Subject: Walking horse kit driven by water

Hello,

We sell wooden science kits to schools and parents. For next year we want a hydraulic wooden horse kit for ages 8 and up. The child builds the horse, fills it with water and makes it walk across a table by working a hand control with the thumb. They should be able to see how the water does the work. It only has to walk forwards, in a straight line.

One push and pull should carry it at least 70 mm, with no more than 25 mm of thumb travel. Walking should take about 10 N at the thumb, 15 N at most. Someone will lean on the control at the end of its stroke, so it must take 50 N there. The control should work from 300 mm away.

Finished horses are stored on their sides in shallow classroom trays. At any point in its stride, the horse must stay within 270 mm long, 175 mm high and 65 mm wide, not counting the hand control and its line. Horse and control together should weigh no more than 100 g dry, as they will fall off tables. They are used indoors, but water will be spilt during filling. EN 71-1 applies, so please watch the sharp points.

We expect to sell 20,000 kits a year. Everything in the box should cost us no more than €5.

We are a laser-cutting shop for wooden kits. The smallest round hole we cut cleanly in thin sheet is 1.8 mm. There is money for one small mould and none for assembly: the buyer puts it together with a small screwdriver and no glue.

Could you send us a proposal?

Regards,
Product manager, science kits

## Design

**What a 70 mm step asks for**

The horse needs legs that swing, and feet that hold the table one way and roll the other. Three load cases follow from the brief:

- Walking: 10 N at the thumb, 15 N at most.
- Leaning on the control: 50 N at the end of the stroke. This should not reach the wood.
- Traction: horse and control weigh about 0.8 N, so the feet never see much.

**Choosing what moves and what grips**

| Question | Chosen | Rejected, and why |
|---|---|---|
| Cylinders | Standard syringes, 20 mL at the hand and 5 mL in the horse | Two equal ones: 25 mm of thumb gives 25 mm of ram, and a step of about 57 mm at best |
| Ram's lower end | On the rear axle, 81 mm from the hip | Halfway down the leg, 40 mm from the hip: with the leg 15° behind upright, only 82 mm remains to the shoulder. A closed syringe and its eye take 90 mm |
| One-way feet | Wooden ratchets, with pawls that fall by their weight | Roller clutches or sprung pawls: four more bought parts against the €5 |
| Wheels | Inside the legs | Outside, with the same trunk: 65.8 mm over the collars, against 65 mm |

Only the rear legs swing. The front legs belong to the side plates, which saves a second hip. On the push the rear wheels lock and the trunk rolls forward. On the pull the front wheels lock and the rear ones catch up.

**From thumb to hip**

The bores are 19 and 12.4 mm, so travel grows by (19/12.4)² = 2.35 and force falls by as much. The ram's stroke of 46.3 mm needs 19.7 mm of thumb.

Ten newtons make 10/284 mm² = 0.35 bar and 4.3 N at the ram. The ram's lever about the hip is 58 mm at the pull end and 28 mm at the push end, so the hip gets at least 4.3 × 28 = 120 N mm. Lifting the rump takes an estimated 0.4 N of ram force. Piston friction takes the rest and must be tested.

The wheelbase runs from 52 to 131 mm. The locked wheels also roll as their frames tilt, so a cycle covers about 95 mm. Each ratchet can lose one tooth: 22.5° on a 30 mm wheel, or 5.9 mm. The worst step is about 83 mm.

**Keeping 50 N out of the wood**

Both stops lie inside the 5 mL syringe. On the pull, the piston meets the barrel's floor. On the push, the plunger's head meets a stop ring in the barrel's mouth, 11 mm before ram and leg reach dead centre. The ring sees 50/2.35 = 21 N and is ordered to hold 45 N. Surplus water stays in the hand syringe, so with the tube full, any charge of that syringe from 6 mL up will do.

**Holding a smooth syringe in a plywood trunk**

The barrel's end seats on a plywood ring whose tabs turn in the shoulders. Its 4.8 mm hole passes the nozzle but not the tube stretched over it, so the tube's end takes the pull. A second ring 10 mm behind and two cheeks keep the barrel square.

At the other end, two eye plates turn on the rear axle and hold the plunger's thumb disc in T-slots. At 15 N on the thumb, each plate puts 3.2 N on the axle, 19.6 mm from the leg. That is 63 N mm, or 80 MPa in a 2 mm shaft, which suits steel C45, as it yields at 340 MPa or more.

**Ratchets without springs**

Each ratchet has 16 teeth, 2 mm deep, with radial flanks. With the pivot straight above the axle, the locked flank lies 28° above level, where its thrust passes within 1 mm of the pawl's pivot and does not throw the pawl out. A pawl weighs about 0.2 g, so its torque is under 0.03 N mm, and it hangs in a free 2.2 mm hole.

A spacer as thick as the wheel puts the pawl in the ratchet's plane. With 0.4 mm of end play, a square pawl covers 2.5 − 0.4 = 2.1 mm of the tooth.

**One sheet, one mould**

All the wood is 2.5 mm plywood. It makes up about 45 g of the 80 g, so 4 mm sheet would add some 27 g and pass the limit. Laser cutting needs no tools, and slot widths can follow each batch of sheet.

| Pieces | Material | Process and what it asks |
|---|---|---|
| Side, cross and rump plates, tail, rear legs | Plywood | Laser; slots 0.1 mm tight where pressed, lead-ins on tabs |
| Wheels, ratchets, pawls, spacers | Plywood | Laser; 2.2 mm running holes, 1.8 mm screw pilots |
| Rings, cheeks, eye plates | Plywood | Laser; small nibs grip the syringe |
| Five shafts, 50 and 55.4 mm | Steel C45, nickel-plated against spilt water | Wire straightened, cut and tumbled |
| 21 collars | HDPE | Injection moulding; 1° draft, crush ribs in the bore |
| Eight screws 2.3 × 4.5, four rubber bands 25 × 2 × 1, two syringes, PVC tube 4.5 × 3 | – | Bought |

The one mould goes to the collar, as it fixes everything on all five shafts.

**Leading the tube past moving legs**

The tube leaves the chest, turns back between the front legs, passes beside the barrel and over the hip shaft, and comes out under the tail. The chest loop swings with the barrel. About 350 mm remains free for the hand. There is no valve, reservoir or wiring.

**Building it without glue**

1. Stretch a rubber band round the middle of each wheel's rim. Screw the ratchets to the wheels, two sets for each side. A ratchet put on the wrong way round does not hold its wheel.
2. Build the holder, push the barrel in, push on the tube and add the eye plates. Press the tail into the rump plate.
3. Close the side plates over the rump plate and the trunnion. Slide the cross plate through both sides and press it down 4.5 mm.
4. Push the hip shaft through legs and trunk, then the axles and pawl shafts, each taking up its pieces in turn.
5. Set the inner collars against two slips of 0.2 mm card.
6. Lead the tube through, fill it, drive out the air and fit the hand syringe.

For repairs, the collars slide off and the shafts come out.

**Check against the brief**

| Target | Verdict |
|---|---|
| 270 × 175 × 65 mm | Met: 237 × 156 × 55.4 mm. The ears stand at 147 mm and rise as the rump dips 12° |
| 100 g dry | Met by estimate: 80 g |
| 70 mm a cycle | Met on paper: 83 mm at worst, if the treads do not slip |
| 25 mm of thumb travel | Met: 19.7 mm |
| 10 N, 15 N at most | To be tested: piston friction |
| 50 N at the end of the stroke | To be tested: the stop ring, on a sample syringe |
| Control 300 mm away | Met: about 350 mm of free tube |
| Forwards, in a straight line | Forwards: met, as the pawls stop it from rolling back. Straight: to be tested, as the left and right wheels can lock up to 5.9 mm apart. On the 40 mm rear track that is up to 8° of turn a push; if it veers, the ratchets need finer teeth |
| Spilt water | To be tested: shafts are plated, but the plywood is bare |
| Falls off tables | To be tested: the tail's thin strands may snap, and would then have to be wider |
| Seeing the water work | Met in part: barrels and tube are clear, but from the side the trunk hides most of the water in the horse. The side plates need a window there |
| EN 71-1 | To be tested: left sharp, the points of the ears, the mane and the tail's strands could prick a child, so each is rounded to 0.4 mm |
| 1.8 mm holes, one mould, screwdriver, no glue | Met |
| €5 | Not costed: quotes for 20,000 kits a year must settle it. One sheet, stock syringes, springless pawls and a single moulded part serve it |

Weak spots that stay open:

- **Collar setting.** A pawl's collar set 0.6 mm too loose cuts the tooth cover to 1.5 mm. If the pawl also tilts, an estimated 0.1 mm is left. Hence the card slips; if children's trial builds still come out loose, a plywood gauge must replace them.
- **A horse held still in mid-stroke.** There the stops do not help: 50 N at the thumb puts 21 N through the wood and about 265 MPa in the rear axle. The steel stays below its yield, but the trunnion's tabs and the eye plates must be worked out for 21 N, and enlarged if they fall short.

One more spot needs a test before release:

- **Rubber treads.** Bare wood may slip on a polished table and cost us the 70 mm a cycle. So each wheel is a 28 mm disc, and a rubber band 1 mm thick brings it to 30 mm. The band is 2 mm wide on a 2.5 mm rim, as leg and pawl run close beside it. Its grip and its hold on the rim must be tested; the four count against the €5.

design.py (build123d, millimetres) builds the pieces and their assembly, and ends with product, the parts list, where each made piece names the folder of its shop programs. Its other words: bodies: what moves as one, the first standing still; joins: how the copies of a body hold; joints: a tree, each at 0 in the pose drawn; stops: copies that meet at the end of a range; loops: pins that close a linkage; couples: gears, screws, belts and cables; followers: pushed along until they touch; rolls: how it runs on the floor; cables: drawn only; order: each copy with the way it comes from, and how far; show: about six seconds of the product at work; along: threaded on before the wire is fixed; tube: a soft hose that may be pinched shut; yearly: how many are made in a year; spec: the ratings, loads, sizes and flows of such a product; drives: what moves each axis.

FILE: design.py
"""Hydraulic walking horse: a plywood kit whose rear legs are swung by a pair of syringes.

The push swings the rear legs back against their locked wheels, so the trunk rolls forward.
On the pull the front wheels lock, and the rear ones catch up.
"""

from math import acos, asin, atan2, cos, degrees, dist, pi, radians, sin

from build123d import *


# Sheet and fits
T = 2.5  # basswood model plywood
TIGHT = 0.1  # interference of a tab in its slot, set with a slot gauge for each batch of sheet
SLOT = T - TIGHT
LEAD_IN = 0.4  # chamfer on tabs and hooks
CORNER_R = 1.5
TIP_R = 0.4  # blunts the points of the ears, the mane and the tail
PLAY = 0.2  # along the shafts, on each side of a wheel; an inner collar is slid home against two slips of the manual's card
RUNNING = 0.3  # of a plate in its slot
FREE = 0.5  # where cut sizes add up and nothing can be set

# Shafts and collars
SHAFT_D, SHAFT_CHAMFER = 2, 0.3
FRONT_SHAFT = 50
REAR_SHAFT = FRONT_SHAFT + 2 * (T + PLAY)
RUNNING_HOLE = 2.2  # free enough for a pawl to fall by its own weight
COLLAR_D, COLLAR_L = 6, 3.5
COLLAR_BORE, COLLAR_LEAD, COLLAR_DRAFT = 2.1, 0.3, 1  # clear of the shaft; lead-in and draft
COLLAR_RIBS, COLLAR_RIB_W, COLLAR_GRIP = 3, 0.4, 1.9  # crush ribs, and the bore over them: it slides under about 20 N

# Axes, as (x, z); x points forward from the front axle
WHEEL_D = 30  # over its rubber band
BAND_T, BAND_W = 1, 2  # narrower than the rim, as leg and pawl run close beside it
FRONT_AXLE = (0, WHEEL_D / 2)
REAR_AXLE = (-86.5, WHEEL_D / 2)
HIP = (-65, 93.5)
TRUNNION = (0.5, 86)
PAWL_REACH = 24  # from an axle to its pawl shaft
FRONT_LEAN, REAR_LEAN = -4, 8  # of that line, backward from upright

# Across the horse, from its middle plane
SIDE_Y = FRONT_SHAFT / 2 - COLLAR_L - PLAY - T  # inner face of a side plate; outer collars, pressed flush with their shaft's ends, leave it free
LEG_Y = SIDE_Y + T + PLAY  # inner face of a rear leg

# Outlines: runs from corner to corner, each a straight line or a smooth curve through its points
SIDE_OUTLINE = [
    [(0, 65.5), (-15, 66.2), (-30, 67.5), (-48, 70), (-66, 74), (-76, 78), (-82.5, 84), (-85, 92), (-84, 101), (-80.5, 109), (-76, 114.5), (-68.5, 118.7), (-60, 120), (-48, 118.6), (-34, 115.5), (-20, 113.8), (-10, 114.6), (-3, 117)],  # belly, rump, back
    [(-2, 119.2)], [(2.5, 119.8), (8.5, 122)], [(9.3, 125.2)], [(16, 125.8)], [(13.3, 127.8)], [(19.3, 130.2)], [(18.2, 131.8)], [(25.5, 131)],  # withers
    [(23.2, 134.8)], [(29.2, 133.7)], [(27.3, 136.6)], [(33, 134.5)], [(31.7, 138.4)], [(36.6, 137)], [(34.8, 140)], [(39.6, 137.8)], [(39, 142.4)], [(42.6, 141)], [(43.5, 142.7)], [(46.5, 141.9), (49.2, 140)],  # mane
    [(52, 143.7), (54.7, 147.2)], [(55.5, 141)], [(58.5, 144.2), (61.1, 147.2)], [(60.8, 141.5), (60.9, 136.7)],  # ears
    [(67, 127), (74, 117.5), (78.3, 112.3), (79.5, 108.5), (77.2, 103.7), (72.5, 101.6), (68.8, 102.7), (65, 107.5), (60, 111.2), (53, 114.5), (46.5, 117.3), (43.3, 116.7), (37, 108.7), (29.5, 99), (26.8, 93.7)],  # face, muzzle, throat
    [(26.5, 85), (25.2, 75.5), (21.5, 69.3), (17, 66.2)],  # chest
    [(10.5, 51.5), (5.8, 40), (3.2, 30.5), (2.4, 21.5), (3.4, 17), (8, 11.2)], [(7, 9.3), (2.5, 8.5), (-3, 9.7), (-4.4, 11.5), (-4.3, 16.5), (-4.2, 20.3)],  # shin, hoof
    [(-5.6, 23.2)], [(-4, 30.5), (-2.5, 37.5), (-2.3, 45), (-0.8, 55), (0, 65.5)],  # fetlock, back of the leg
]
SIDE_TIPS = [run[-1] for run in SIDE_OUTLINE[1:24:2]]  # from the withers to the ears, every other corner is a point
EYE = [[(54.2, 129.3), (57.5, 129), (59.7, 126.5)], [(56.4, 126.8), (54.2, 129.3)]]
NOSTRIL = [[(71.8, 110.3), (72.2, 108.2), (73.2, 106.3)], [(70.8, 106.6), (70.1, 108.4), (71.8, 110.3)]]
LEG_OUTLINE = [
    [(-93.3, 54), (-88, 59.5), (-83, 66.5), (-81.2, 74), (-82.5, 80), (-84.6, 87), (-84.2, 95), (-81.5, 103), (-76.5, 109), (-70, 111.2), (-62, 110.2), (-54, 106), (-49.4, 100), (-48, 93), (-50, 85), (-54.5, 78), (-62, 70), (-70, 61.5), (-77, 53.5), (-81.5, 46), (-83.6, 37), (-84.4, 28), (-84.3, 23.5), (-84.5, 19.7)],  # thigh, shank
    [(-82.9, 16), (-82.7, 11)], [(-87.5, 11.4), (-92.3, 14)],  # hoof
    [(-91.6, 17), (-90.2, 20.5), (-91, 22.6), (-92.8, 24)], [(-92.6, 35), (-92.8, 46), (-93.3, 54)],  # fetlock, cannon
]
TAIL_OUTLINE = [  # from the front of its root round to the back
    [(-73, 121.3), (-77.5, 125), (-85, 127.2), (-95, 128), (-102, 126.5), (-108.2, 124)], [(-106.3, 121.8)],
    [(-110.5, 119.5), (-115.5, 118.6), (-120, 118.3), (-127, 115.3), (-133.5, 111.6), (-138.8, 110.8)], [(-136, 108.4)],
    [(-141.3, 105), (-146, 103.1), (-149.7, 102.4)], [(-150.5, 100.2)], [(-154, 98), (-158.3, 94.7)],
    [(-153.5, 95.6), (-146, 99), (-134.5, 102.7), (-125, 105.8)], [(-123.3, 104.2)], [(-128, 101.8), (-133, 99.7)], [(-132.5, 98.8)],
    [(-127.5, 100.3), (-119, 104), (-108.5, 107), (-100.5, 110.7)], [(-97.4, 109.7)],
    [(-94.7, 115.7), (-90.5, 118.1), (-85, 118.7), (-80, 116.4)],
]
TAIL_TIPS = [TAIL_OUTLINE[k][-1] for k in (0, 2, 4, 6, 9, 10, 12)]  # where its strands end

# Cross plate: slides through both sides, then hooks down over them
CROSS_X, CROSS_Z, CROSS_H = -24.2, 92, 15
CROSS_DROP, CROSS_HOOK = 4.5, 4

# Rump plate and tail
RUMP = (-72.5, 113.2)  # middle of its top face
RUMP_SLOPE, RUMP_W, RUMP_TAB = 30, 15, 5
TAIL_ROOT = 8
TAIL_TAB = 5

# Ratchets and pawls
TEETH, RATCHET_D, TOOTH_DEPTH = 16, 26, 2
SPACER_D, PAWL_HUB_D, PAWL_HUB_ARC = 10, 8, 240
PAWL_SEAT = 28  # the locked flank, above level; its thrust runs through the pawl's pivot
PAWL_KNEE, PAWL_HEEL, PAWL_CROOK = (14.8, 16.7), (17, 9.4), (11.2, 14)  # from the axle, with the pawl shaft upright over it
KNEE_R, HEEL_R, CROOK_R = 1.5, 0.5, 2
PAWL_PLAY = 2 * PLAY / 3  # leg, spacer, pawl and collar share the end play of a wheel
PAWL_LIFT = 15
WHEEL_TURN = {"front right": 5.5, "front left": 4.5, "rear right": -4.5, "rear left": 8.5}  # teeth from the locked flank to a screw

# Screws of the ratchets: pan head, cross recess, flat end
SCREW_D, SCREW_PITCH, SCREW_L, SCREW_END = 2.3, 0.8, 4.5, 0.25
SCREW_HEAD_D, SCREW_HEAD_H = 4, 1.6
RECESS_L, RECESS_W, RECESS_DEPTH = 2, 0.5, 1
SCREW_R = 8.5  # each screw cuts its thread in ratchet and wheel, and ends short of the face that runs on the leg
PILOT_D = 1.8  # the finest hole that the beam cuts in this sheet

# Syringes to ISO 7886-1. closed: how far the plunger stands out when empty; fill: its travel from there; offset: of the nozzle
HAND = dict(ticks=20, bore=19, d=21, length=96, wings=38, flange=23, thumb=22, neck=11, closed=18, piston=8, offset=6, fill=13)
ACTUATOR = dict(ticks=5, bore=12.4, d=13.8, length=60, wings=26, flange=16, thumb=15, neck=7.5, closed=14, piston=7, offset=0, fill=22.5)
LUER_TIP, LUER_TAPER, LUER_L, LUER_BORE = 4, 0.06, 9, 2  # Luer slip, ISO 80369-7
FLANGE_T, WING_CUT, WING_R, FLOOR_T, FLOOR_CONE, NOSE_R = 1.5, 2, 2, 2, 1, 1
THUMB_T, THUMB_R, RIB_T, RIB_GAP, NECK_L, TAPER_L, NECK_R = 1.5, 0.5, 1.2, 0.5, 8, 14, 30
STOP_Z, STOP_H, STOP_RAMP, HEAD_GAP = 3.5, 0.3, 2, 0.1  # stop ring in a barrel's mouth: it catches the plunger's head, and is ordered to hold 45 N
STUD_L, STUD_BARB, LIP_W, LIP_SQUEEZE = 4, 1, 2.5, 0.1
TICK_W, TICK_DEPTH, TICK_START, TICK_SHORT, TICK_LONG = 0.5, 0.15, -122, 45, 80
HAND_AT, HAND_HEADING = (-152.5, 102.5), 28.5  # where the hand syringe lies
FLANGE_BACK = ACTUATOR["length"] + T / 2  # from the trunnion to the actuator's flange, with the barrel's end seated on the trunnion ring
BARREL_ROLL = 60  # of the actuator's finger wings in the rings, from upright
HAND_FORCE, HAND_PEAK = 10, 15  # N on the thumb disc
HAND_HARD = 50  # N, leaning on it at the end of the stroke

# Barrel holder
TRUNNION_HOLE, TRUNNION_TAB = 5, 3.8
RING_H, RING_TAB, RING_PITCH = 22, 8, 10
NOZZLE_HOLE = 4.8  # passes the Luer cone, but not the tube stretched over it
RING_BORE, NIBS, NIB_W = 14.4, 4, 1.5  # the nibs crush to suit the barrel, which slides in under about 15 N
CHEEK_H, CHEEK_END = 14, 4.5
RING_Y = SIDE_Y - FREE - T

# Eye plates
EYE_W, EYE_FRONT, EYE_BACK = 20, 22.5, 7.5  # width; from the axle to each end
EYE_Y = COLLAR_L / 2 + PLAY
THUMB_PLAY = 0.2  # of the thumb disc in its slot

# Tube: out of the chest, back between the front legs, beside the barrel, over the hip shaft and down to the floor
TUBE_D, TUBE_BORE, TUBE_LOW = 4.5, 3, 3.25  # diameters; height of its middle where it trails on the floor
TUBE_ON, TUBE_NECK, TUBE_WALL = LUER_L - T, 3, 0.6  # its ends: length on a nozzle, length to its own size again, and stretched wall
TUBE_CHEST = [(51, 0, 99), (60, 3, 70), (51, 7, 56)]  # this loop swings with the barrel
TUBE_TRUNK = [(-15, 15, 70), (-64, 2, 104)]
TUBE_THIGH = (-93, 25, 72)
TUBE_FLOOR = [(-48, 47), (-22, 39), (39, 74), (42, 130), (14, 171), (-25, 175)]


def polar(centre, r, angle):
    return (centre[0] + r * cos(radians(angle)), centre[1] + r * sin(radians(angle)))


def bearing(start, end):
    return degrees(atan2(end[1] - start[1], end[0] - start[0]))


FRONT_PAWL = polar(FRONT_AXLE, PAWL_REACH, 90 + FRONT_LEAN)
REAR_PAWL = polar(REAR_AXLE, PAWL_REACH, 90 + REAR_LEAN)
TOOTH_PITCH = 360 / TEETH
ROOT_R = RATCHET_D / 2 - TOOTH_DEPTH
ACTUATOR_L, ACTUATOR_SLOPE = dist(REAR_AXLE, TRUNNION), bearing(REAR_AXLE, TRUNNION)
THUMB_X = ACTUATOR_L - FLANGE_BACK - ACTUATOR["closed"] - ACTUATOR["fill"] + THUMB_T / 2  # from the rear axle to the thumb disc
RATIO = (HAND["bore"] / ACTUATOR["bore"]) ** 2  # travel of the actuator for each millimetre of the hand plunger
STROKE = ACTUATOR["length"] - FLOOR_T - ACTUATOR["piston"] - RIB_T - STOP_Z  # from the barrel's floor to its stop ring, 11 mm short of the legs' dead centre
RAM_IN, RAM_OUT = -ACTUATOR["fill"], STROKE - ACTUATOR["fill"]
PULL, PUSH = RAM_IN / RATIO, RAM_OUT / RATIO  # of the hand plunger; water beyond the 5.6 mL of the stroke stays in the hand syringe
STANDING = (Align.CENTER, Align.CENTER, Align.MIN)


def profile(runs):
    """A face bounded by runs, each of which starts where the one before ended."""
    with BuildSketch() as sketch:
        with BuildLine():
            end = []
            for run in runs:
                points = end + run
                if len(points) > 2:
                    Spline(*points)
                else:
                    Line(*points)
                end = points[-1:]
        make_face()
    return sketch.sketch


def tabs(width, reach):
    """A strip along y whose ends are tabs with a lead-in."""
    with BuildSketch() as strip:
        Rectangle(width, 2 * reach)
        chamfer(strip.vertices(), LEAD_IN)
    return strip.sketch


def make_side_plate():
    with BuildPart() as plate:
        with BuildSketch() as outline:
            add(profile(SIDE_OUTLINE))
            for tip in SIDE_TIPS:
                fillet(outline.vertices().sort_by_distance(tip)[0], TIP_R)
            add([profile(EYE), profile(NOSTRIL)], mode=Mode.SUBTRACT)
            with Locations(FRONT_AXLE, FRONT_PAWL, HIP):
                Circle(RUNNING_HOLE / 2, mode=Mode.SUBTRACT)
            with Locations(TRUNNION):
                Circle(TRUNNION_HOLE / 2, mode=Mode.SUBTRACT)
            with Locations((CROSS_X, CROSS_Z + CROSS_DROP)):
                Rectangle(T + RUNNING, CROSS_H + FREE, align=(Align.CENTER, Align.MIN), mode=Mode.SUBTRACT)
            with Locations(polar(RUMP, T / 2, RUMP_SLOPE - 90)):
                Rectangle(RUMP_TAB - TIGHT, SLOT, rotation=RUMP_SLOPE, mode=Mode.SUBTRACT)
        extrude(amount=T)
    return plate.part


def make_rear_leg():
    with BuildPart() as leg:
        with BuildSketch():
            add(profile(LEG_OUTLINE))
            with Locations(HIP, REAR_PAWL, REAR_AXLE):
                Circle(RUNNING_HOLE / 2, mode=Mode.SUBTRACT)
        extrude(amount=T)
    return leg.part


def make_tail():
    front, back = polar(RUMP, TAIL_ROOT / 2, RUMP_SLOPE), polar(RUMP, -TAIL_ROOT / 2, RUMP_SLOPE)
    first, *middle, last = TAIL_OUTLINE
    with BuildPart() as tail:
        with BuildSketch() as outline:
            add(profile([[front, *first], *middle, [*last, back], [front]]))
            for tip in TAIL_TIPS:
                fillet(outline.vertices().sort_by_distance(tip)[0], TIP_R)
            with Locations(Location(RUMP, RUMP_SLOPE)):
                add(tabs(TAIL_TAB, T))
        extrude(amount=T)
    return tail.part


def make_cross_plate():
    with BuildPart() as plate:
        with BuildSketch() as outline:
            Rectangle(2 * (SIDE_Y + T + CROSS_HOOK), CROSS_H, align=(Align.CENTER, Align.MIN))
            with GridLocations(2 * SIDE_Y + T, 0, 2, 1):
                Rectangle(SLOT, CROSS_DROP, align=(Align.CENTER, Align.MIN), mode=Mode.SUBTRACT)  # hooks
            chamfer(outline.vertices().group_by(Axis.Y)[0], LEAD_IN)
        extrude(amount=T)
    return plate.part


def make_rump_plate():
    with BuildPart() as plate:
        with BuildSketch():
            Rectangle(RUMP_W, 2 * SIDE_Y)
            add(tabs(RUMP_TAB, SIDE_Y + T - RUNNING))  # short of flush, as the thighs sweep over them
            Rectangle(TAIL_TAB - TIGHT, SLOT, mode=Mode.SUBTRACT)
        extrude(amount=T)
    return plate.part


def make_wheel():
    with BuildPart() as wheel:
        with BuildSketch():
            Circle(WHEEL_D / 2 - BAND_T)
            Circle(RUNNING_HOLE / 2, mode=Mode.SUBTRACT)
            with PolarLocations(SCREW_R, 2):
                Circle(PILOT_D / 2, mode=Mode.SUBTRACT)
        extrude(amount=T)
    return wheel.part


def make_rubber_band():
    """Stretched over the rim of a wheel."""
    with BuildPart() as band:
        with BuildSketch():
            Circle(WHEEL_D / 2)
            Circle(WHEEL_D / 2 - BAND_T, mode=Mode.SUBTRACT)
        extrude(amount=BAND_W)
    return band.part


def make_ratchet():
    """The steep flanks are radial and face anticlockwise; the screws lie on x, each under the middle of a tooth."""
    with BuildPart() as ratchet:
        with BuildSketch():
            Polygon(*[polar((0, 0), r, (k + 0.5) * TOOTH_PITCH) for k in range(TEETH) for r in (RATCHET_D / 2, ROOT_R)], align=None)
            Circle(RUNNING_HOLE / 2, mode=Mode.SUBTRACT)
            with PolarLocations(SCREW_R, 2):
                Circle(PILOT_D / 2, mode=Mode.SUBTRACT)
        extrude(amount=T)
    return ratchet.part


def make_pawl():
    """Drawn about the axle. It falls on the ratchet by its weight, with its foot over a steep flank."""
    hub = (0, PAWL_REACH)
    tip = polar((0, 0), ROOT_R + PLAY / 2, PAWL_SEAT + 0.5)
    back = bearing(hub, PAWL_KNEE) + degrees(acos(PAWL_HUB_D / 2 / dist(hub, PAWL_KNEE)))
    with BuildPart() as pawl:
        with BuildSketch() as outline:
            with BuildLine():
                eye = CenterArc(hub, PAWL_HUB_D / 2, back, PAWL_HUB_ARC)
                Polyline(eye @ 1, PAWL_CROOK, tip, PAWL_HEEL, PAWL_KNEE, eye @ 0)
            make_face()
            for corner, r in ((PAWL_KNEE, KNEE_R), (PAWL_CROOK, CROOK_R), (PAWL_HEEL, HEEL_R)):
                fillet(outline.vertices().sort_by_distance(corner)[0], r)
            with Locations(hub):
                Circle(RUNNING_HOLE / 2, mode=Mode.SUBTRACT)
        extrude(amount=T)
    return pawl.part


def make_pawl_spacer():
    """As thick as a wheel, so that the pawl lies in the plane of the ratchet."""
    with BuildPart() as spacer:
        with BuildSketch():
            Circle(SPACER_D / 2)
            Circle(RUNNING_HOLE / 2, mode=Mode.SUBTRACT)
        extrude(amount=T)
    return spacer.part


def ribbed_bore(bore, grip, count, width):
    """A clear bore with ribs that stand in to a smaller diameter."""
    with BuildSketch() as opening:
        Circle(bore / 2)
        with PolarLocations(bore / 2, count):
            Rectangle(bore / 2, width, mode=Mode.SUBTRACT)
        Circle(grip / 2)
    return opening.sketch


def ring(tab, reach, opening):
    """A plate across the actuator, with a tab to each side."""
    with BuildPart() as plate:
        with BuildSketch():
            RectangleRounded(RING_H, 2 * RING_Y, CORNER_R)
            add(tabs(tab, reach))
            add(opening, mode=Mode.SUBTRACT)
        extrude(amount=T)
    return plate.part


def make_trunnion_ring():
    """The barrel's end bears on it on the push, and the tube's end on the pull. Its tabs pass through the cheeks and turn in the shoulders."""
    with BuildSketch() as opening:
        Circle(NOZZLE_HOLE / 2)
    return ring(TRUNNION_TAB, SIDE_Y + T, opening.sketch)


def make_barrel_ring():
    """Keeps the barrel square to the trunnion ring, and from rolling."""
    return ring(RING_TAB, RING_Y + T, ribbed_bore(RING_BORE, ACTUATOR["d"] - TIGHT, NIBS, NIB_W))


def make_cheek():
    with BuildPart() as cheek:
        with BuildSketch():
            with Locations((-RING_PITCH / 2, 0)):
                RectangleRounded(RING_PITCH + 2 * CHEEK_END, CHEEK_H, CORNER_R)
            Rectangle(SLOT, TRUNNION_TAB - TIGHT, mode=Mode.SUBTRACT)
            with Locations((-RING_PITCH, 0)):
                Rectangle(SLOT, RING_TAB - TIGHT, mode=Mode.SUBTRACT)
        extrude(amount=T)
    return cheek.part


def make_tube_end():
    """The end of the tube as it sits stretched over a Luer cone, whose tip is at z = 0."""
    mouth, tip = (LUER_TIP + LUER_TAPER * TUBE_ON) / 2, LUER_TIP / 2
    with BuildPart() as end:
        with BuildSketch(Plane.XZ):
            Polygon((mouth, -TUBE_ON), (mouth + TUBE_WALL, -TUBE_ON), (tip + TUBE_WALL, 0), (TUBE_D / 2, TUBE_NECK), (TUBE_BORE / 2, TUBE_NECK), (tip, 0), align=None)
        revolve(axis=Axis.Z)
    return end.part


def make_eye_plate():
    """Turns on the rear axle; its T-slot takes the thumb disc and one rib of the actuator's plunger."""
    with BuildPart() as eye:
        with BuildSketch() as outline:
            with Locations((EYE_W / 2 - EYE_BACK, 0)):
                Circle(EYE_W / 2)
                Rectangle(EYE_FRONT + EYE_BACK - EYE_W / 2, EYE_W, align=(Align.MIN, Align.CENTER))
            fillet(outline.vertices().group_by(Axis.X)[-1], CORNER_R)
            Circle(RUNNING_HOLE / 2, mode=Mode.SUBTRACT)
            with Locations((THUMB_X, 0)):
                Rectangle(THUMB_T + THUMB_PLAY, ACTUATOR["thumb"], mode=Mode.SUBTRACT)
                Rectangle(EYE_FRONT - THUMB_X - NIB_W, RIB_T + RUNNING, align=(Align.MIN, Align.CENTER), mode=Mode.SUBTRACT)
                Rectangle(EYE_FRONT, RIB_T - TIGHT, align=(Align.MIN, Align.CENTER), mode=Mode.SUBTRACT)  # two nibs at the mouth grip the rib, where the jaws can spring
        extrude(amount=T)
    return eye.part


def shaft(length):
    with BuildPart() as rod:
        Cylinder(SHAFT_D / 2, length)
        chamfer(rod.edges().filter_by(GeomType.CIRCLE), SHAFT_CHAMFER)
    return rod.part


def make_front_shaft():
    return shaft(FRONT_SHAFT)


def make_rear_shaft():
    return shaft(REAR_SHAFT)


def make_collar():
    with BuildPart() as collar:
        with BuildSketch():
            Circle(COLLAR_D / 2)
        extrude(amount=COLLAR_L, taper=COLLAR_DRAFT)
        with BuildSketch():
            add(ribbed_bore(COLLAR_BORE, COLLAR_GRIP, COLLAR_RIBS, COLLAR_RIB_W))
        extrude(amount=COLLAR_L, mode=Mode.SUBTRACT)
        for face in (Plane.XY.offset(COLLAR_L), Plane.YX):
            with Locations(face):
                CounterSinkHole(COLLAR_GRIP / 2, COLLAR_GRIP / 2 + COLLAR_LEAD, counter_sink_angle=90)
    return collar.part


def make_screw():
    with BuildPart() as screw:
        Cylinder(SCREW_HEAD_D / 2, SCREW_HEAD_H, align=STANDING)
        fillet(screw.edges().sort_by(Axis.Z)[-1], SCREW_HEAD_H / 2)
        with BuildSketch():
            Circle(SCREW_D / 2)
        extrude(amount=-SCREW_L)
        chamfer(screw.edges().sort_by(Axis.Z)[0], SCREW_END)
        with BuildSketch(Plane.XY.offset(SCREW_HEAD_H)):
            Rectangle(RECESS_L, RECESS_W)
            Rectangle(RECESS_W, RECESS_L)
        extrude(amount=-RECESS_DEPTH, mode=Mode.SUBTRACT)
    return screw.part


def barrel(s):
    """z runs from the back of the finger flange to the nozzle; the wings lie along x, the scale on the -y side."""
    r, bore, floor = s["d"] / 2, s["bore"] / 2, s["length"] - FLOOR_T
    millilitre = 1000 / (pi * bore**2)
    with BuildPart() as body:
        with BuildSketch() as flange:
            Ellipse(s["wings"] / 2 + WING_CUT, s["flange"] / 2)
            Rectangle(s["wings"], s["wings"], mode=Mode.INTERSECT)
            fillet(flange.vertices(), WING_R)
        extrude(amount=FLANGE_T)
        Cylinder(r, s["length"], align=STANDING)
        fillet(body.edges().sort_by(Axis.Z)[-1], NOSE_R)
        with Locations((0, s["offset"], s["length"])):
            Cone((LUER_TIP + LUER_TAPER * LUER_L) / 2, LUER_TIP / 2, LUER_L, align=STANDING)
        with BuildSketch(Plane.XZ):
            stop_ring = [(bore, STOP_Z - STOP_RAMP), (bore - STOP_H, STOP_Z - STOP_RAMP / 2), (bore - STOP_H, STOP_Z), (bore, STOP_Z)]
            Polygon((0, 0), (bore, 0), *stop_ring, (bore, floor), (0, floor + FLOOR_CONE), align=None)
        revolve(axis=Axis.Z, mode=Mode.SUBTRACT)
        with Locations((0, s["offset"], s["length"] + LUER_L)):
            Hole(LUER_BORE / 2, LUER_L + FLOOR_T)
        for k in range(s["ticks"] + 1):  # a tick each millilitre, a long one each five
            with BuildSketch(Plane.XZ.rotated((0, 0, TICK_START))):
                with Locations((r, floor - k * millilitre)):
                    Rectangle(2 * TICK_DEPTH, TICK_W)
            revolve(axis=Axis.Z, revolution_arc=TICK_SHORT if k % 5 else TICK_LONG, mode=Mode.SUBTRACT)
    return body.part


def stud(s, base):
    """Half the section of the barbed stud that carries a piston."""
    r = s["bore"] / 4
    return [(0, base), (r - STUD_BARB, base), (r - STUD_BARB, base + STUD_L / 2), (r, base + STUD_L / 2), (r - STUD_BARB, base + STUD_L), (0, base + STUD_L)]


def plunger(s):
    """z runs from the back of the thumb disc along four ribs to the head, which carries the piston's stud."""
    r, head = s["bore"] / 2 - RIB_GAP, s["closed"] + s["length"] - FLOOR_T - s["piston"]
    edge = [(s["neck"] / 2, THUMB_T), (s["neck"] / 2, NECK_L), (r, NECK_L + TAPER_L), (r, head - RIB_T)]
    with BuildPart() as rod:
        with BuildSketch(Plane.XZ) as section:
            Rectangle(s["thumb"] / 2, THUMB_T, align=Align.MIN)
            fillet(section.vertices().group_by(Axis.X)[-1], THUMB_R)
            with Locations((0, head - RIB_T)):
                Rectangle(s["bore"] / 2 - HEAD_GAP, RIB_T, align=Align.MIN)
            Polygon(*stud(s, head), align=None)
        revolve(axis=Axis.Z)
        for plane in (Plane.XZ, Plane.YZ):
            with BuildSketch(plane) as rib:
                Polygon(*edge, *[(-x, z) for x, z in reversed(edge)], align=None)
                fillet(rib.vertices().filter_by_position(Axis.Y, NECK_L, NECK_L + TAPER_L), NECK_R)
            extrude(amount=RIB_T / 2, both=True)
    return rod.part


def piston(s):
    """Two sealing lips, snapped over the plunger's stud."""
    lip, waist, h = s["bore"] / 2 + LIP_SQUEEZE, s["bore"] / 2 - RIB_GAP, s["piston"]
    with BuildPart() as rubber:
        with BuildSketch(Plane.XZ):
            with BuildLine():
                Polyline((waist, h), (0, h + FLOOR_CONE), *stud(s, 0)[:0:-1], (waist, 0))
                ThreePointArc((waist, 0), (lip, LIP_W / 2), (waist, LIP_W))
                Line((waist, LIP_W), (waist, h - LIP_W))
                ThreePointArc((waist, h - LIP_W), (lip, h - LIP_W / 2), (waist, h))
            make_face()
        revolve(axis=Axis.Z)
    return rubber.part


def make_hand_barrel():
    return barrel(HAND)


def make_hand_plunger():
    return plunger(HAND)


def make_hand_piston():
    return piston(HAND)


def make_actuator_barrel():
    return barrel(ACTUATOR)


def make_actuator_plunger():
    return plunger(ACTUATOR)


def make_actuator_piston():
    return piston(ACTUATOR)


RIGHT, LEFT = SIDES = (-1, 1)
AXLES = {"front": (FRONT_AXLE, FRONT_PAWL, FRONT_LEAN, SIDE_Y), "rear": (REAR_AXLE, REAR_PAWL, REAR_LEAN, LEG_Y)}
FEET = [(f"{end} {name}", side, *AXLES[end]) for end in AXLES for name, side in (("right", RIGHT), ("left", LEFT))]


def upright(side, y, at=(0, 0), angle=0):
    """Stands a plate along the horse, on that side, with its inner face y from the middle."""
    return Pos(at[0], side * (y + T / 2) + T / 2, at[1]) * Rot(90, 0, 0) * Rot(0, 0, angle)


def across(side, y, at):
    """Lays a round piece on an axis, starting y from the middle and pointing to that side."""
    return Pos(at[0], side * y, at[1]) * Rot(-90 * side, 0, 0)


def wheel_angle(foot, lean):
    return lean + PAWL_SEAT + WHEEL_TURN[foot] * TOOTH_PITCH


def on_barrel(z):
    """A place on the actuator's axis, z ahead of the trunnion."""
    return Pos(TRUNNION[0], 0, TRUNNION[1]) * Rot(0, 90 - ACTUATOR_SLOPE, 0) * Pos(0, 0, z)


def on_hand(z):
    """A place on the hand syringe's axis; it rests on a finger wing and the front of its barrel."""
    dip = asin((HAND["wings"] - HAND["d"]) / 2 / (HAND["length"] - NOSE_R - FLANGE_T))
    height = HAND["wings"] / 2 * cos(dip) + FLANGE_T * sin(dip)
    return Pos(*HAND_AT, height) * Rot(0, 0, HAND_HEADING) * Rot(0, 90 + degrees(dip), 0) * Pos(0, 0, z)


def plunger_z(s):
    return -s["closed"] - s["fill"]


def piston_z(s):
    return s["length"] - FLOOR_T - s["piston"] - s["fill"]


def stance(push):
    """Hip angle, pitch of the trunk and wheelbase, with all wheels on the floor and the hand plunger pushed in so far."""
    trunk, leg = dist(HIP, TRUNNION), dist(HIP, REAR_AXLE)
    rest, spread = (degrees(acos((trunk**2 + leg**2 - ram**2) / (2 * trunk * leg))) for ram in (ACTUATOR_L, ACTUATOR_L + push * RATIO))
    axle = polar(HIP, leg, bearing(HIP, REAR_AXLE) + rest - spread)
    return spread - rest, bearing(axle, FRONT_AXLE), dist(axle, FRONT_AXLE)


def walk(strokes, speed=12.5, steps=10):
    """On a push the rear pawls lock their wheels to the legs; on a pull the front pawls lock theirs to the trunk."""
    moves, roll, rear, per_degree = [], 0, 0, radians(WHEEL_D / 2)
    for start, end in zip(strokes, strokes[1:]):
        places = [start + (end - start) * (1 - cos(pi * k / steps)) / 2 for k in range(steps + 1)]
        for before, push in zip(places, places[1:]):
            swing, dip, stride = (b - a for a, b in zip(stance(before), stance(push)))
            ahead = stride + (swing + dip) * per_degree if end > start else max(dip, 0) * per_degree
            roll, rear = roll + ahead, rear + (ahead - stride) / per_degree - swing - dip
            move = {"hand plunger": push, "roll": roll, "rear right wheel": rear, "rear left wheel": rear}
            moves.append({"move": move, "seconds": abs(end - start) / speed / steps, "steady": True})
    return moves


def way(points):
    """A smooth run through (body, point) pairs, with its direction at each."""
    at = [Vector(p) for _, p in points]
    legs = [(b - a) / (b - a).length ** 2 for a, b in zip(at, at[1:])]
    return [[body, list(p), list((before + after).normalized())] for (body, _), p, before, after in zip(points, at, legs[:1] + legs, legs + legs[-1:])]


def on_nozzle(place, s, z):
    """A place on the axis of a syringe's nozzle, z beyond its root."""
    return place * Pos(0, s["offset"], s["length"] + z)


def in_nozzle(place, s, z):
    return list(on_nozzle(place, s, z).position)


def xyz(at, y=0):
    return [at[0], y, at[1]]


def copies(piece, *numbers):
    return [f"{piece}-{n}" for n in numbers]


def made(name, material, finish):
    return {"folder": name.lower().replace(" ", "_"), "material": material, "finish": finish}


def put(names, side=LEFT, travel=60):
    return {"put": names if isinstance(names, list) else [names], "from": [0, side, 0], "travel": travel}


def offer(direction, *names):
    """Pieces that are held in line between the legs, for a shaft to take up."""
    return [{"put": [name], "from": direction, "travel": 30} for name in names]


def pin(rod):
    """A shaft with its right collar on is pushed across, and its left collar is pressed on flush."""
    return [put(f"@capped {rod}", RIGHT), put(CAPPED[rod][2], LEFT, 10)]


Y, AHEAD, BEHIND, UP, SLANT = [0, 1, 0], [1, 0, 0], [-1, 0, 0], [0, 0, 1], [0.6, 0, 0.8]
WOODEN = ["Side plate", "Cross plate", "Rump plate", "Tail", "Rear leg", "Wheel", "Ratchet", "Pawl", "Pawl spacer", "Eye plate", "Trunnion ring", "Barrel ring", "Cheek"]
COLLARS = {"Front shaft-1": (1, 3, 11, 12), "Front shaft-2": (2, 4, 15, 16), "Rear shaft-1": (5, 7, 13, 14, 19, 20, 21), "Rear shaft-2": (6, 8, 17, 18), "Rear shaft-3": (9, 10)}  # right, left, then the inner ones
CAPPED = {rod: [rod, *copies("Collar", *numbers)] for rod, numbers in COLLARS.items()}
HAND_NAME, ACTUATOR_NAME = "syringe 20 mL, Luer slip", "syringe 5 mL, Luer slip, with plunger stop ring, as hydraulic cylinder"
HAND_WAY = on_hand(1).position - on_hand(0).position
RAM_WAY = on_barrel(0).position - on_barrel(1).position
BARREL = on_barrel(-FLANGE_BACK) * Rot(0, 0, BARREL_ROLL)
TUBE = [
    *[("cylinder", in_nozzle(BARREL, ACTUATOR, z)) for z in (LUER_L, LUER_L + TUBE_NECK)],
    *[("cylinder", p) for p in TUBE_CHEST],
    *[("trunk", p) for p in TUBE_TRUNK],
    ("rear legs", TUBE_THIGH),
    *[("front axle", (*p, TUBE_LOW)) for p in TUBE_FLOOR],
    *[("front axle", in_nozzle(on_hand(0), HAND, z)) for z in (LUER_L + TUBE_NECK, LUER_L)],
]
WATER = [("ram", in_nozzle(BARREL, ACTUATOR, FLOOR_CONE - FLOOR_T - ACTUATOR["fill"])), *TUBE, ("thumb", in_nozzle(on_hand(0), HAND, FLOOR_CONE - FLOOR_T - HAND["fill"]))]
BAR = round(10 * HAND_HARD / (pi * HAND["bore"] ** 2 / 4), 1)

if __name__ == "__main__":
    side_plate, rear_leg, wheel, ratchet, pawl = make_side_plate(), make_rear_leg(), make_wheel(), make_ratchet(), make_pawl()
    spacer, cheek, eye_plate, collar, screw = make_pawl_spacer(), make_cheek(), make_eye_plate(), make_collar(), make_screw()
    front_shaft, rear_shaft, tube_end, band = make_front_shaft(), make_rear_shaft(), make_tube_end(), make_rubber_band()
    assembly = Compound(children=[
        *[upright(side, SIDE_Y) * side_plate for side in SIDES],  # Side plate
        Pos(CROSS_X - T / 2, 0, CROSS_Z) * Rot(0, 90, 90) * make_cross_plate(),  # Cross plate-1
        Pos(RUMP[0], 0, RUMP[1]) * Rot(0, -RUMP_SLOPE, 0) * Pos(0, 0, -T) * make_rump_plate(),  # Rump plate-1
        upright(LEFT, -T / 2) * make_tail(),  # Tail-1
        *[upright(side, LEG_Y) * rear_leg for side in SIDES],  # Rear leg
        *[across(LEFT, 0, at) * front_shaft for at in (FRONT_AXLE, FRONT_PAWL)],  # Front shaft
        *[across(LEFT, 0, at) * rear_shaft for at in (REAR_AXLE, REAR_PAWL, HIP)],  # Rear shaft
        *[upright(side, y - PLAY - T, axle, wheel_angle(foot, lean)) * wheel for foot, side, axle, _, lean, y in FEET],  # Wheel
        *[across(side, y - PLAY - (T + BAND_W) / 2, axle) * band for _, side, axle, _, _, y in FEET],  # Rubber band
        *[upright(side, y - PLAY - 2 * T, axle, wheel_angle(foot, lean)) * ratchet for foot, side, axle, _, lean, y in FEET],  # Ratchet
        *[across(-side, PLAY + 2 * T - y, polar(axle, r, wheel_angle(foot, lean))) * screw for foot, side, axle, _, lean, y in FEET for r in (SCREW_R, -SCREW_R)],  # Screw
        *[upright(side, y - PAWL_PLAY - T, pivot) * spacer for _, side, _, pivot, _, y in FEET],  # Pawl spacer
        *[upright(side, y - 2 * (PAWL_PLAY + T), axle, lean) * pawl for _, side, axle, _, lean, y in FEET],  # Pawl
        *[across(side, y + T + PLAY, at) * collar for _, side, axle, pivot, _, y in FEET for at in (axle, pivot)],  # Collar
        *[across(side, LEG_Y + T + PLAY, HIP) * collar for side in SIDES],  # Collar
        *[across(-side, 2 * (PLAY + T) - y, axle) * collar for _, side, axle, _, _, y in FEET],  # Collar
        *[across(-side, 2 * (PLAY + T) - y, pivot) * collar for _, side, _, pivot, _, y in FEET],  # Collar
        *[across(side, EYE_Y + T + PLAY, REAR_AXLE) * collar for side in SIDES],  # Collar
        across(LEFT, -COLLAR_L / 2, REAR_AXLE) * collar,  # Collar
        *[upright(side, EYE_Y, REAR_AXLE, ACTUATOR_SLOPE) * eye_plate for side in SIDES],  # Eye plate
        on_barrel(-T / 2) * make_trunnion_ring(),  # Trunnion ring-1
        on_barrel(-T / 2 - RING_PITCH) * make_barrel_ring(),  # Barrel ring-1
        *[upright(side, RING_Y, TRUNNION, ACTUATOR_SLOPE) * cheek for side in SIDES],  # Cheek
        BARREL * make_actuator_barrel(),  # Actuator barrel-1
        on_barrel(plunger_z(ACTUATOR) - FLANGE_BACK) * make_actuator_plunger(),  # Actuator plunger-1
        on_barrel(piston_z(ACTUATOR) - FLANGE_BACK) * make_actuator_piston(),  # Actuator piston-1
        on_hand(0) * make_hand_barrel(),  # Hand barrel-1
        on_hand(plunger_z(HAND)) * make_hand_plunger(),  # Hand plunger-1
        on_hand(piston_z(HAND)) * make_hand_piston(),  # Hand piston-1
        *[on_nozzle(place, s, LUER_L) * tube_end for place, s in ((BARREL, ACTUATOR), (on_hand(0), HAND))],  # Tube end
    ])

product = {
    "name": "Hydraulic wooden horse kit",
    "yearly": 20000,
    "pieces": {
        **{name: made(name, "plywood", "#f4eadc plywood") for name in WOODEN},
        **{name: made(name, "steel C45", "nickel") for name in ("Front shaft", "Rear shaft")},
        "Collar": made("Collar", "HDPE", "#ff7326 plastic"),
        "Screw": {"bought": f"self-tapping screw PB {SCREW_D} x {SCREW_L}, flat end", "material": "cold-heading steel C10C", "finish": "nickel", "grams": 0.2,
                  "threads": [{"male": True, "d": SCREW_D, "pitch": -SCREW_PITCH, "from": [0, 0, 0], "to": [0, 0, -SCREW_L]}]},
        "Rubber band": {"bought": f"rubber band 25 x {BAND_W} x {BAND_T}", "material": "rubber NR", "finish": "black rubber", "grams": 0.2},
        "Tube end": {"bought": f"soft PVC tube {TUBE_D} x {TUBE_BORE}", "material": "PVC", "finish": "clear", "tube": TUBE_D, "grams": 0.1},  # the two ends of the one tube under "cables"
        "Actuator barrel": {"bought": ACTUATOR_NAME, "material": "PP", "finish": "clear", "grams": 2.3},
        "Actuator plunger": {"bought": ACTUATOR_NAME, "material": "PP", "finish": "#eef2fa plastic", "grams": 1.9},
        "Actuator piston": {"bought": ACTUATOR_NAME, "material": "rubber NR", "finish": "black rubber", "grams": 0.8},
        "Hand barrel": {"bought": HAND_NAME, "material": "PP", "finish": "clear", "grams": 6.3},
        "Hand plunger": {"bought": HAND_NAME, "material": "PP", "finish": "#eef2fa plastic", "grams": 4.5},
        "Hand piston": {"bought": HAND_NAME, "material": "rubber NR", "finish": "black rubber", "grams": 2.1},
    },
    # The shafts are free to turn in their holes and the spacers on their shafts; here each counts with the frame that carries it
    "bodies": {
        "front axle": [*CAPPED["Front shaft-1"], "Hand barrel-1", "Tube end-2"],  # the hand syringe is loose at the tube's end and held in the hand; here it travels with the axle
        "trunk": [*copies("Side plate", 1, 2), "Cross plate-1", "Rump plate-1", "Tail-1", *CAPPED["Front shaft-2"], *copies("Pawl spacer", 1, 2)],
        "rear legs": [*copies("Rear leg", 1, 2), *CAPPED["Rear shaft-1"], *CAPPED["Rear shaft-2"], *CAPPED["Rear shaft-3"], *copies("Pawl spacer", 3, 4)],
        "cylinder": ["Actuator barrel-1", "Trunnion ring-1", "Barrel ring-1", *copies("Cheek", 1, 2), "Tube end-1"],
        "ram": ["Actuator plunger-1", "Actuator piston-1", *copies("Eye plate", 1, 2)],
        "thumb": ["Hand plunger-1", "Hand piston-1"],
        **{f"{foot} wheel": [f"Wheel-{n}", f"Rubber band-{n}", f"Ratchet-{n}", *copies("Screw", 2 * n - 1, 2 * n)] for n, (foot, *_) in enumerate(FEET, 1)},
        **{f"{foot} pawl": [f"Pawl-{n}"] for n, (foot, *_) in enumerate(FEET, 1)},
    },
    "joins": [
        *[[plate, side, "press"] for plate in ("Cross plate-1", "Rump plate-1") for side in copies("Side plate", 1, 2)],
        ["Tail-1", "Rump plate-1", "press"],
        *[[f"Rubber band-{n}", f"Wheel-{n}", "press"] for n in range(1, len(FEET) + 1)],
        *[[name, cheek, "press"] for name in ("Trunnion ring-1", "Barrel ring-1") for cheek in copies("Cheek", 1, 2)],
        ["Barrel ring-1", "Actuator barrel-1", "press"],
        # The tube grips a nozzle with about 25 N. A hard push lifts it with 2 N, and the pull on the barrel cannot pass the 12 N of a vacuum.
        ["Tube end-1", "Actuator barrel-1", "press"],
        ["Tube end-2", "Hand barrel-1", "press"],
        *[[name, "Actuator plunger-1", "press"] for name in copies("Eye plate", 1, 2)],
        *[[name, rod, "press"] for rod, *names in CAPPED.values() for name in names],
    ],
    # Both stops lie inside the actuator, so the thumb's force at the end of a stroke does not reach the wood. They end pitch, hip and trunnion too.
    "joints": [
        {"name": "pitch", "type": "hinge", "on": "front axle", "moves": "trunk", "at": xyz(FRONT_AXLE), "axis": Y, "range": [-13, 3]},
        {"name": "hip", "type": "hinge", "on": "trunk", "moves": "rear legs", "at": xyz(HIP), "axis": Y, "range": [-25, 37]},
        {"name": "trunnion", "type": "hinge", "on": "trunk", "moves": "cylinder", "at": xyz(TRUNNION), "axis": Y, "range": [-16, 21]},
        {"name": "actuator", "type": "slide", "on": "cylinder", "moves": "ram", "at": xyz(TRUNNION), "axis": list(RAM_WAY), "range": [RAM_IN, RAM_OUT]},
        {"name": "hand plunger", "type": "slide", "on": "front axle", "moves": "thumb", "at": list(on_hand(0).position), "axis": list(HAND_WAY), "range": [PULL, PUSH]},
        # A wheel turns all round forward only; backward its pawl locks it within one tooth
        *[{"name": f"{foot} wheel", "type": "hinge", "on": "front axle" if axle == FRONT_AXLE else "rear legs", "moves": f"{foot} wheel",
           "at": xyz(axle, side * (y - T)), "axis": Y} for foot, side, axle, _, _, y in FEET],
        # A pawl has no upper stop, and a finger can flip it right over; the range is the lift that frees its wheel
        *[{"name": f"{foot} pawl", "type": "hinge", "on": "trunk" if axle == FRONT_AXLE else "rear legs", "moves": f"{foot} pawl",
           "at": xyz(pivot, side * (y - T)), "axis": Y, "range": [-PAWL_LIFT, 1]} for foot, side, axle, pivot, _, y in FEET],
    ],
    "stops": [
        {"joint": "actuator", "at": RAM_IN, "between": ["Actuator piston-1", "Actuator barrel-1"]},
        {"joint": "actuator", "at": RAM_OUT, "between": ["Actuator plunger-1", "Actuator barrel-1"]},
    ],
    "loops": [
        {"between": ["ram", "rear legs"], "at": xyz(REAR_AXLE), "axis": Y},
        {"between": ["front axle", "rear legs"], "type": "slot", "along": [1, 0, 0], "at": xyz(REAR_AXLE), "axis": Y},  # there is no slot: the floor keeps both axles at one height
    ],
    "couples": [{"follows": "actuator", "drive": "hand plunger", "ratio": RATIO, "cable": True}],  # no cable: water in the tube pushes and pulls, in the ratio of the pistons' areas
    "followers": [{"joint": f"{foot} pawl", "between": [f"Pawl-{n}", f"Ratchet-{n}"], "toward": 1} for n, (foot, *_) in enumerate(FEET, 1)],
    "drives": [{"joint": "actuator", "by": ["Actuator barrel-1", "Actuator plunger-1"], "rated": round(HAND_FORCE / RATIO, 1), "peak": round(HAND_PEAK / RATIO, 1), "speed": 40}],
    "rolls": {"along": [1, 0, 0], "wheels": [["front right wheel", "Rubber band-1"], ["front left wheel", "Rubber band-2"]]},
    # No electrics. The supply is the thumb, 0.5 bar at its peak in use and 1.8 against the stop; one clear PVC tube, 4.5 x 3, joins the nozzles with no valve.
    "cables": [
        {"d": TUBE_D, "finish": "clear", "through": way(TUBE)},
        {"d": LUER_BORE - PLAY, "finish": "#a9d3ee plastic", "through": way(WATER)},
    ],
    # Only the tube's ends have steps here; before the second goes on, the tube is led through the trunk, filled and bled
    "order": [
        *[{"group": f"{foot} wheel set", "steps": [{"put": [f"Wheel-{n}"]}, put(f"Rubber band-{n}", -side, 10), put(f"Ratchet-{n}", -side, 10), put(copies("Screw", 2 * n - 1, 2 * n), -side, 10)]} for n, (foot, side, *_) in enumerate(FEET, 1)],
        {"group": "holder", "steps": [{"put": ["Cheek-1"]}, put(["Trunnion ring-1", "Barrel ring-1"], LEFT, 10), put("Cheek-2", LEFT, 10)]},
        {"group": "actuator", "steps": [
            {"put": ["Actuator barrel-1", "Actuator plunger-1", "Actuator piston-1"]},
            *[{"put": [name], "from": list(-RAM_WAY), "travel": 30} for name in ("@holder", "Tube end-1")],
            put("Eye plate-1", RIGHT, 10), put("Eye plate-2", LEFT, 10)]},
        {"group": "rump", "steps": [{"put": ["Rump plate-1"]}, {"put": ["Tail-1"], "from": xyz(polar((0, 0), 1, 90 + RUMP_SLOPE)), "travel": 10}]},
        *[{"group": f"capped {rod}", "steps": [{"put": [rod]}, put(cap, RIGHT, 10)]} for rod, cap, *_ in CAPPED.values()],
        # The trunk is closed on two tabs and hooked together before any shaft goes in
        {"put": ["Side plate-1"]}, put("@rump"), put("@actuator"), put("Side plate-2"),
        {"put": ["Cross plate-1"], "path": [[0, 0, CROSS_DROP + FREE / 2], [0, 60, 0]]},
        # One shaft at a time is pushed across and takes up its pieces in turn; its inner collars are then slid out against them
        put("Rear leg-1", RIGHT, 10), put("Rear leg-2", LEFT, 10), *pin("Rear shaft-3"),
        *offer(AHEAD, "@front right wheel set", "@front left wheel set"), *offer(UP, *copies("Collar", 11, 12)), *pin("Front shaft-1"),
        *offer(BEHIND, "@rear right wheel set", "@rear left wheel set", *copies("Collar", 13, 14, 19, 20, 21)), *pin("Rear shaft-1"),
        *offer(SLANT, *copies("Pawl spacer", 1, 2), *copies("Pawl", 1, 2), *copies("Collar", 15, 16)), *pin("Front shaft-2"),
        *offer(UP, *copies("Pawl spacer", 3, 4), *copies("Pawl", 3, 4), *copies("Collar", 17, 18)), *pin("Rear shaft-2"),
        {"group": "hand syringe", "steps": [{"put": ["Hand barrel-1", "Hand plunger-1", "Hand piston-1"]}, {"put": ["Tube end-2"], "from": list(HAND_WAY), "travel": 20}]},
        {"put": ["@hand syringe"], "from": UP, "travel": 40},
    ],
    "show": walk([0, PUSH, PULL, PUSH, PULL, 0]),
    "spec": {
        "grams": 80,
        "size": [None, None, 155],
        "work": [{"drive": "hand plunger", "by": "finger", "out": "hip", "travel": 60, "newtons": 120}],
        "loads": [{"joint": "actuator", "newtons": round(HAND_HARD / RATIO)}, {"in": "Actuator barrel-1", "bar": BAR}],
        "flows": [
            {"of": "water", "bar": BAR, "in": in_nozzle(place, s, -s["fill"] / 2), "out": in_nozzle(place, s, LUER_L - 1), "bore": 1.5}
            for place, s in ((on_hand(0), HAND), (BARREL, ACTUATOR))
        ],
    },
}
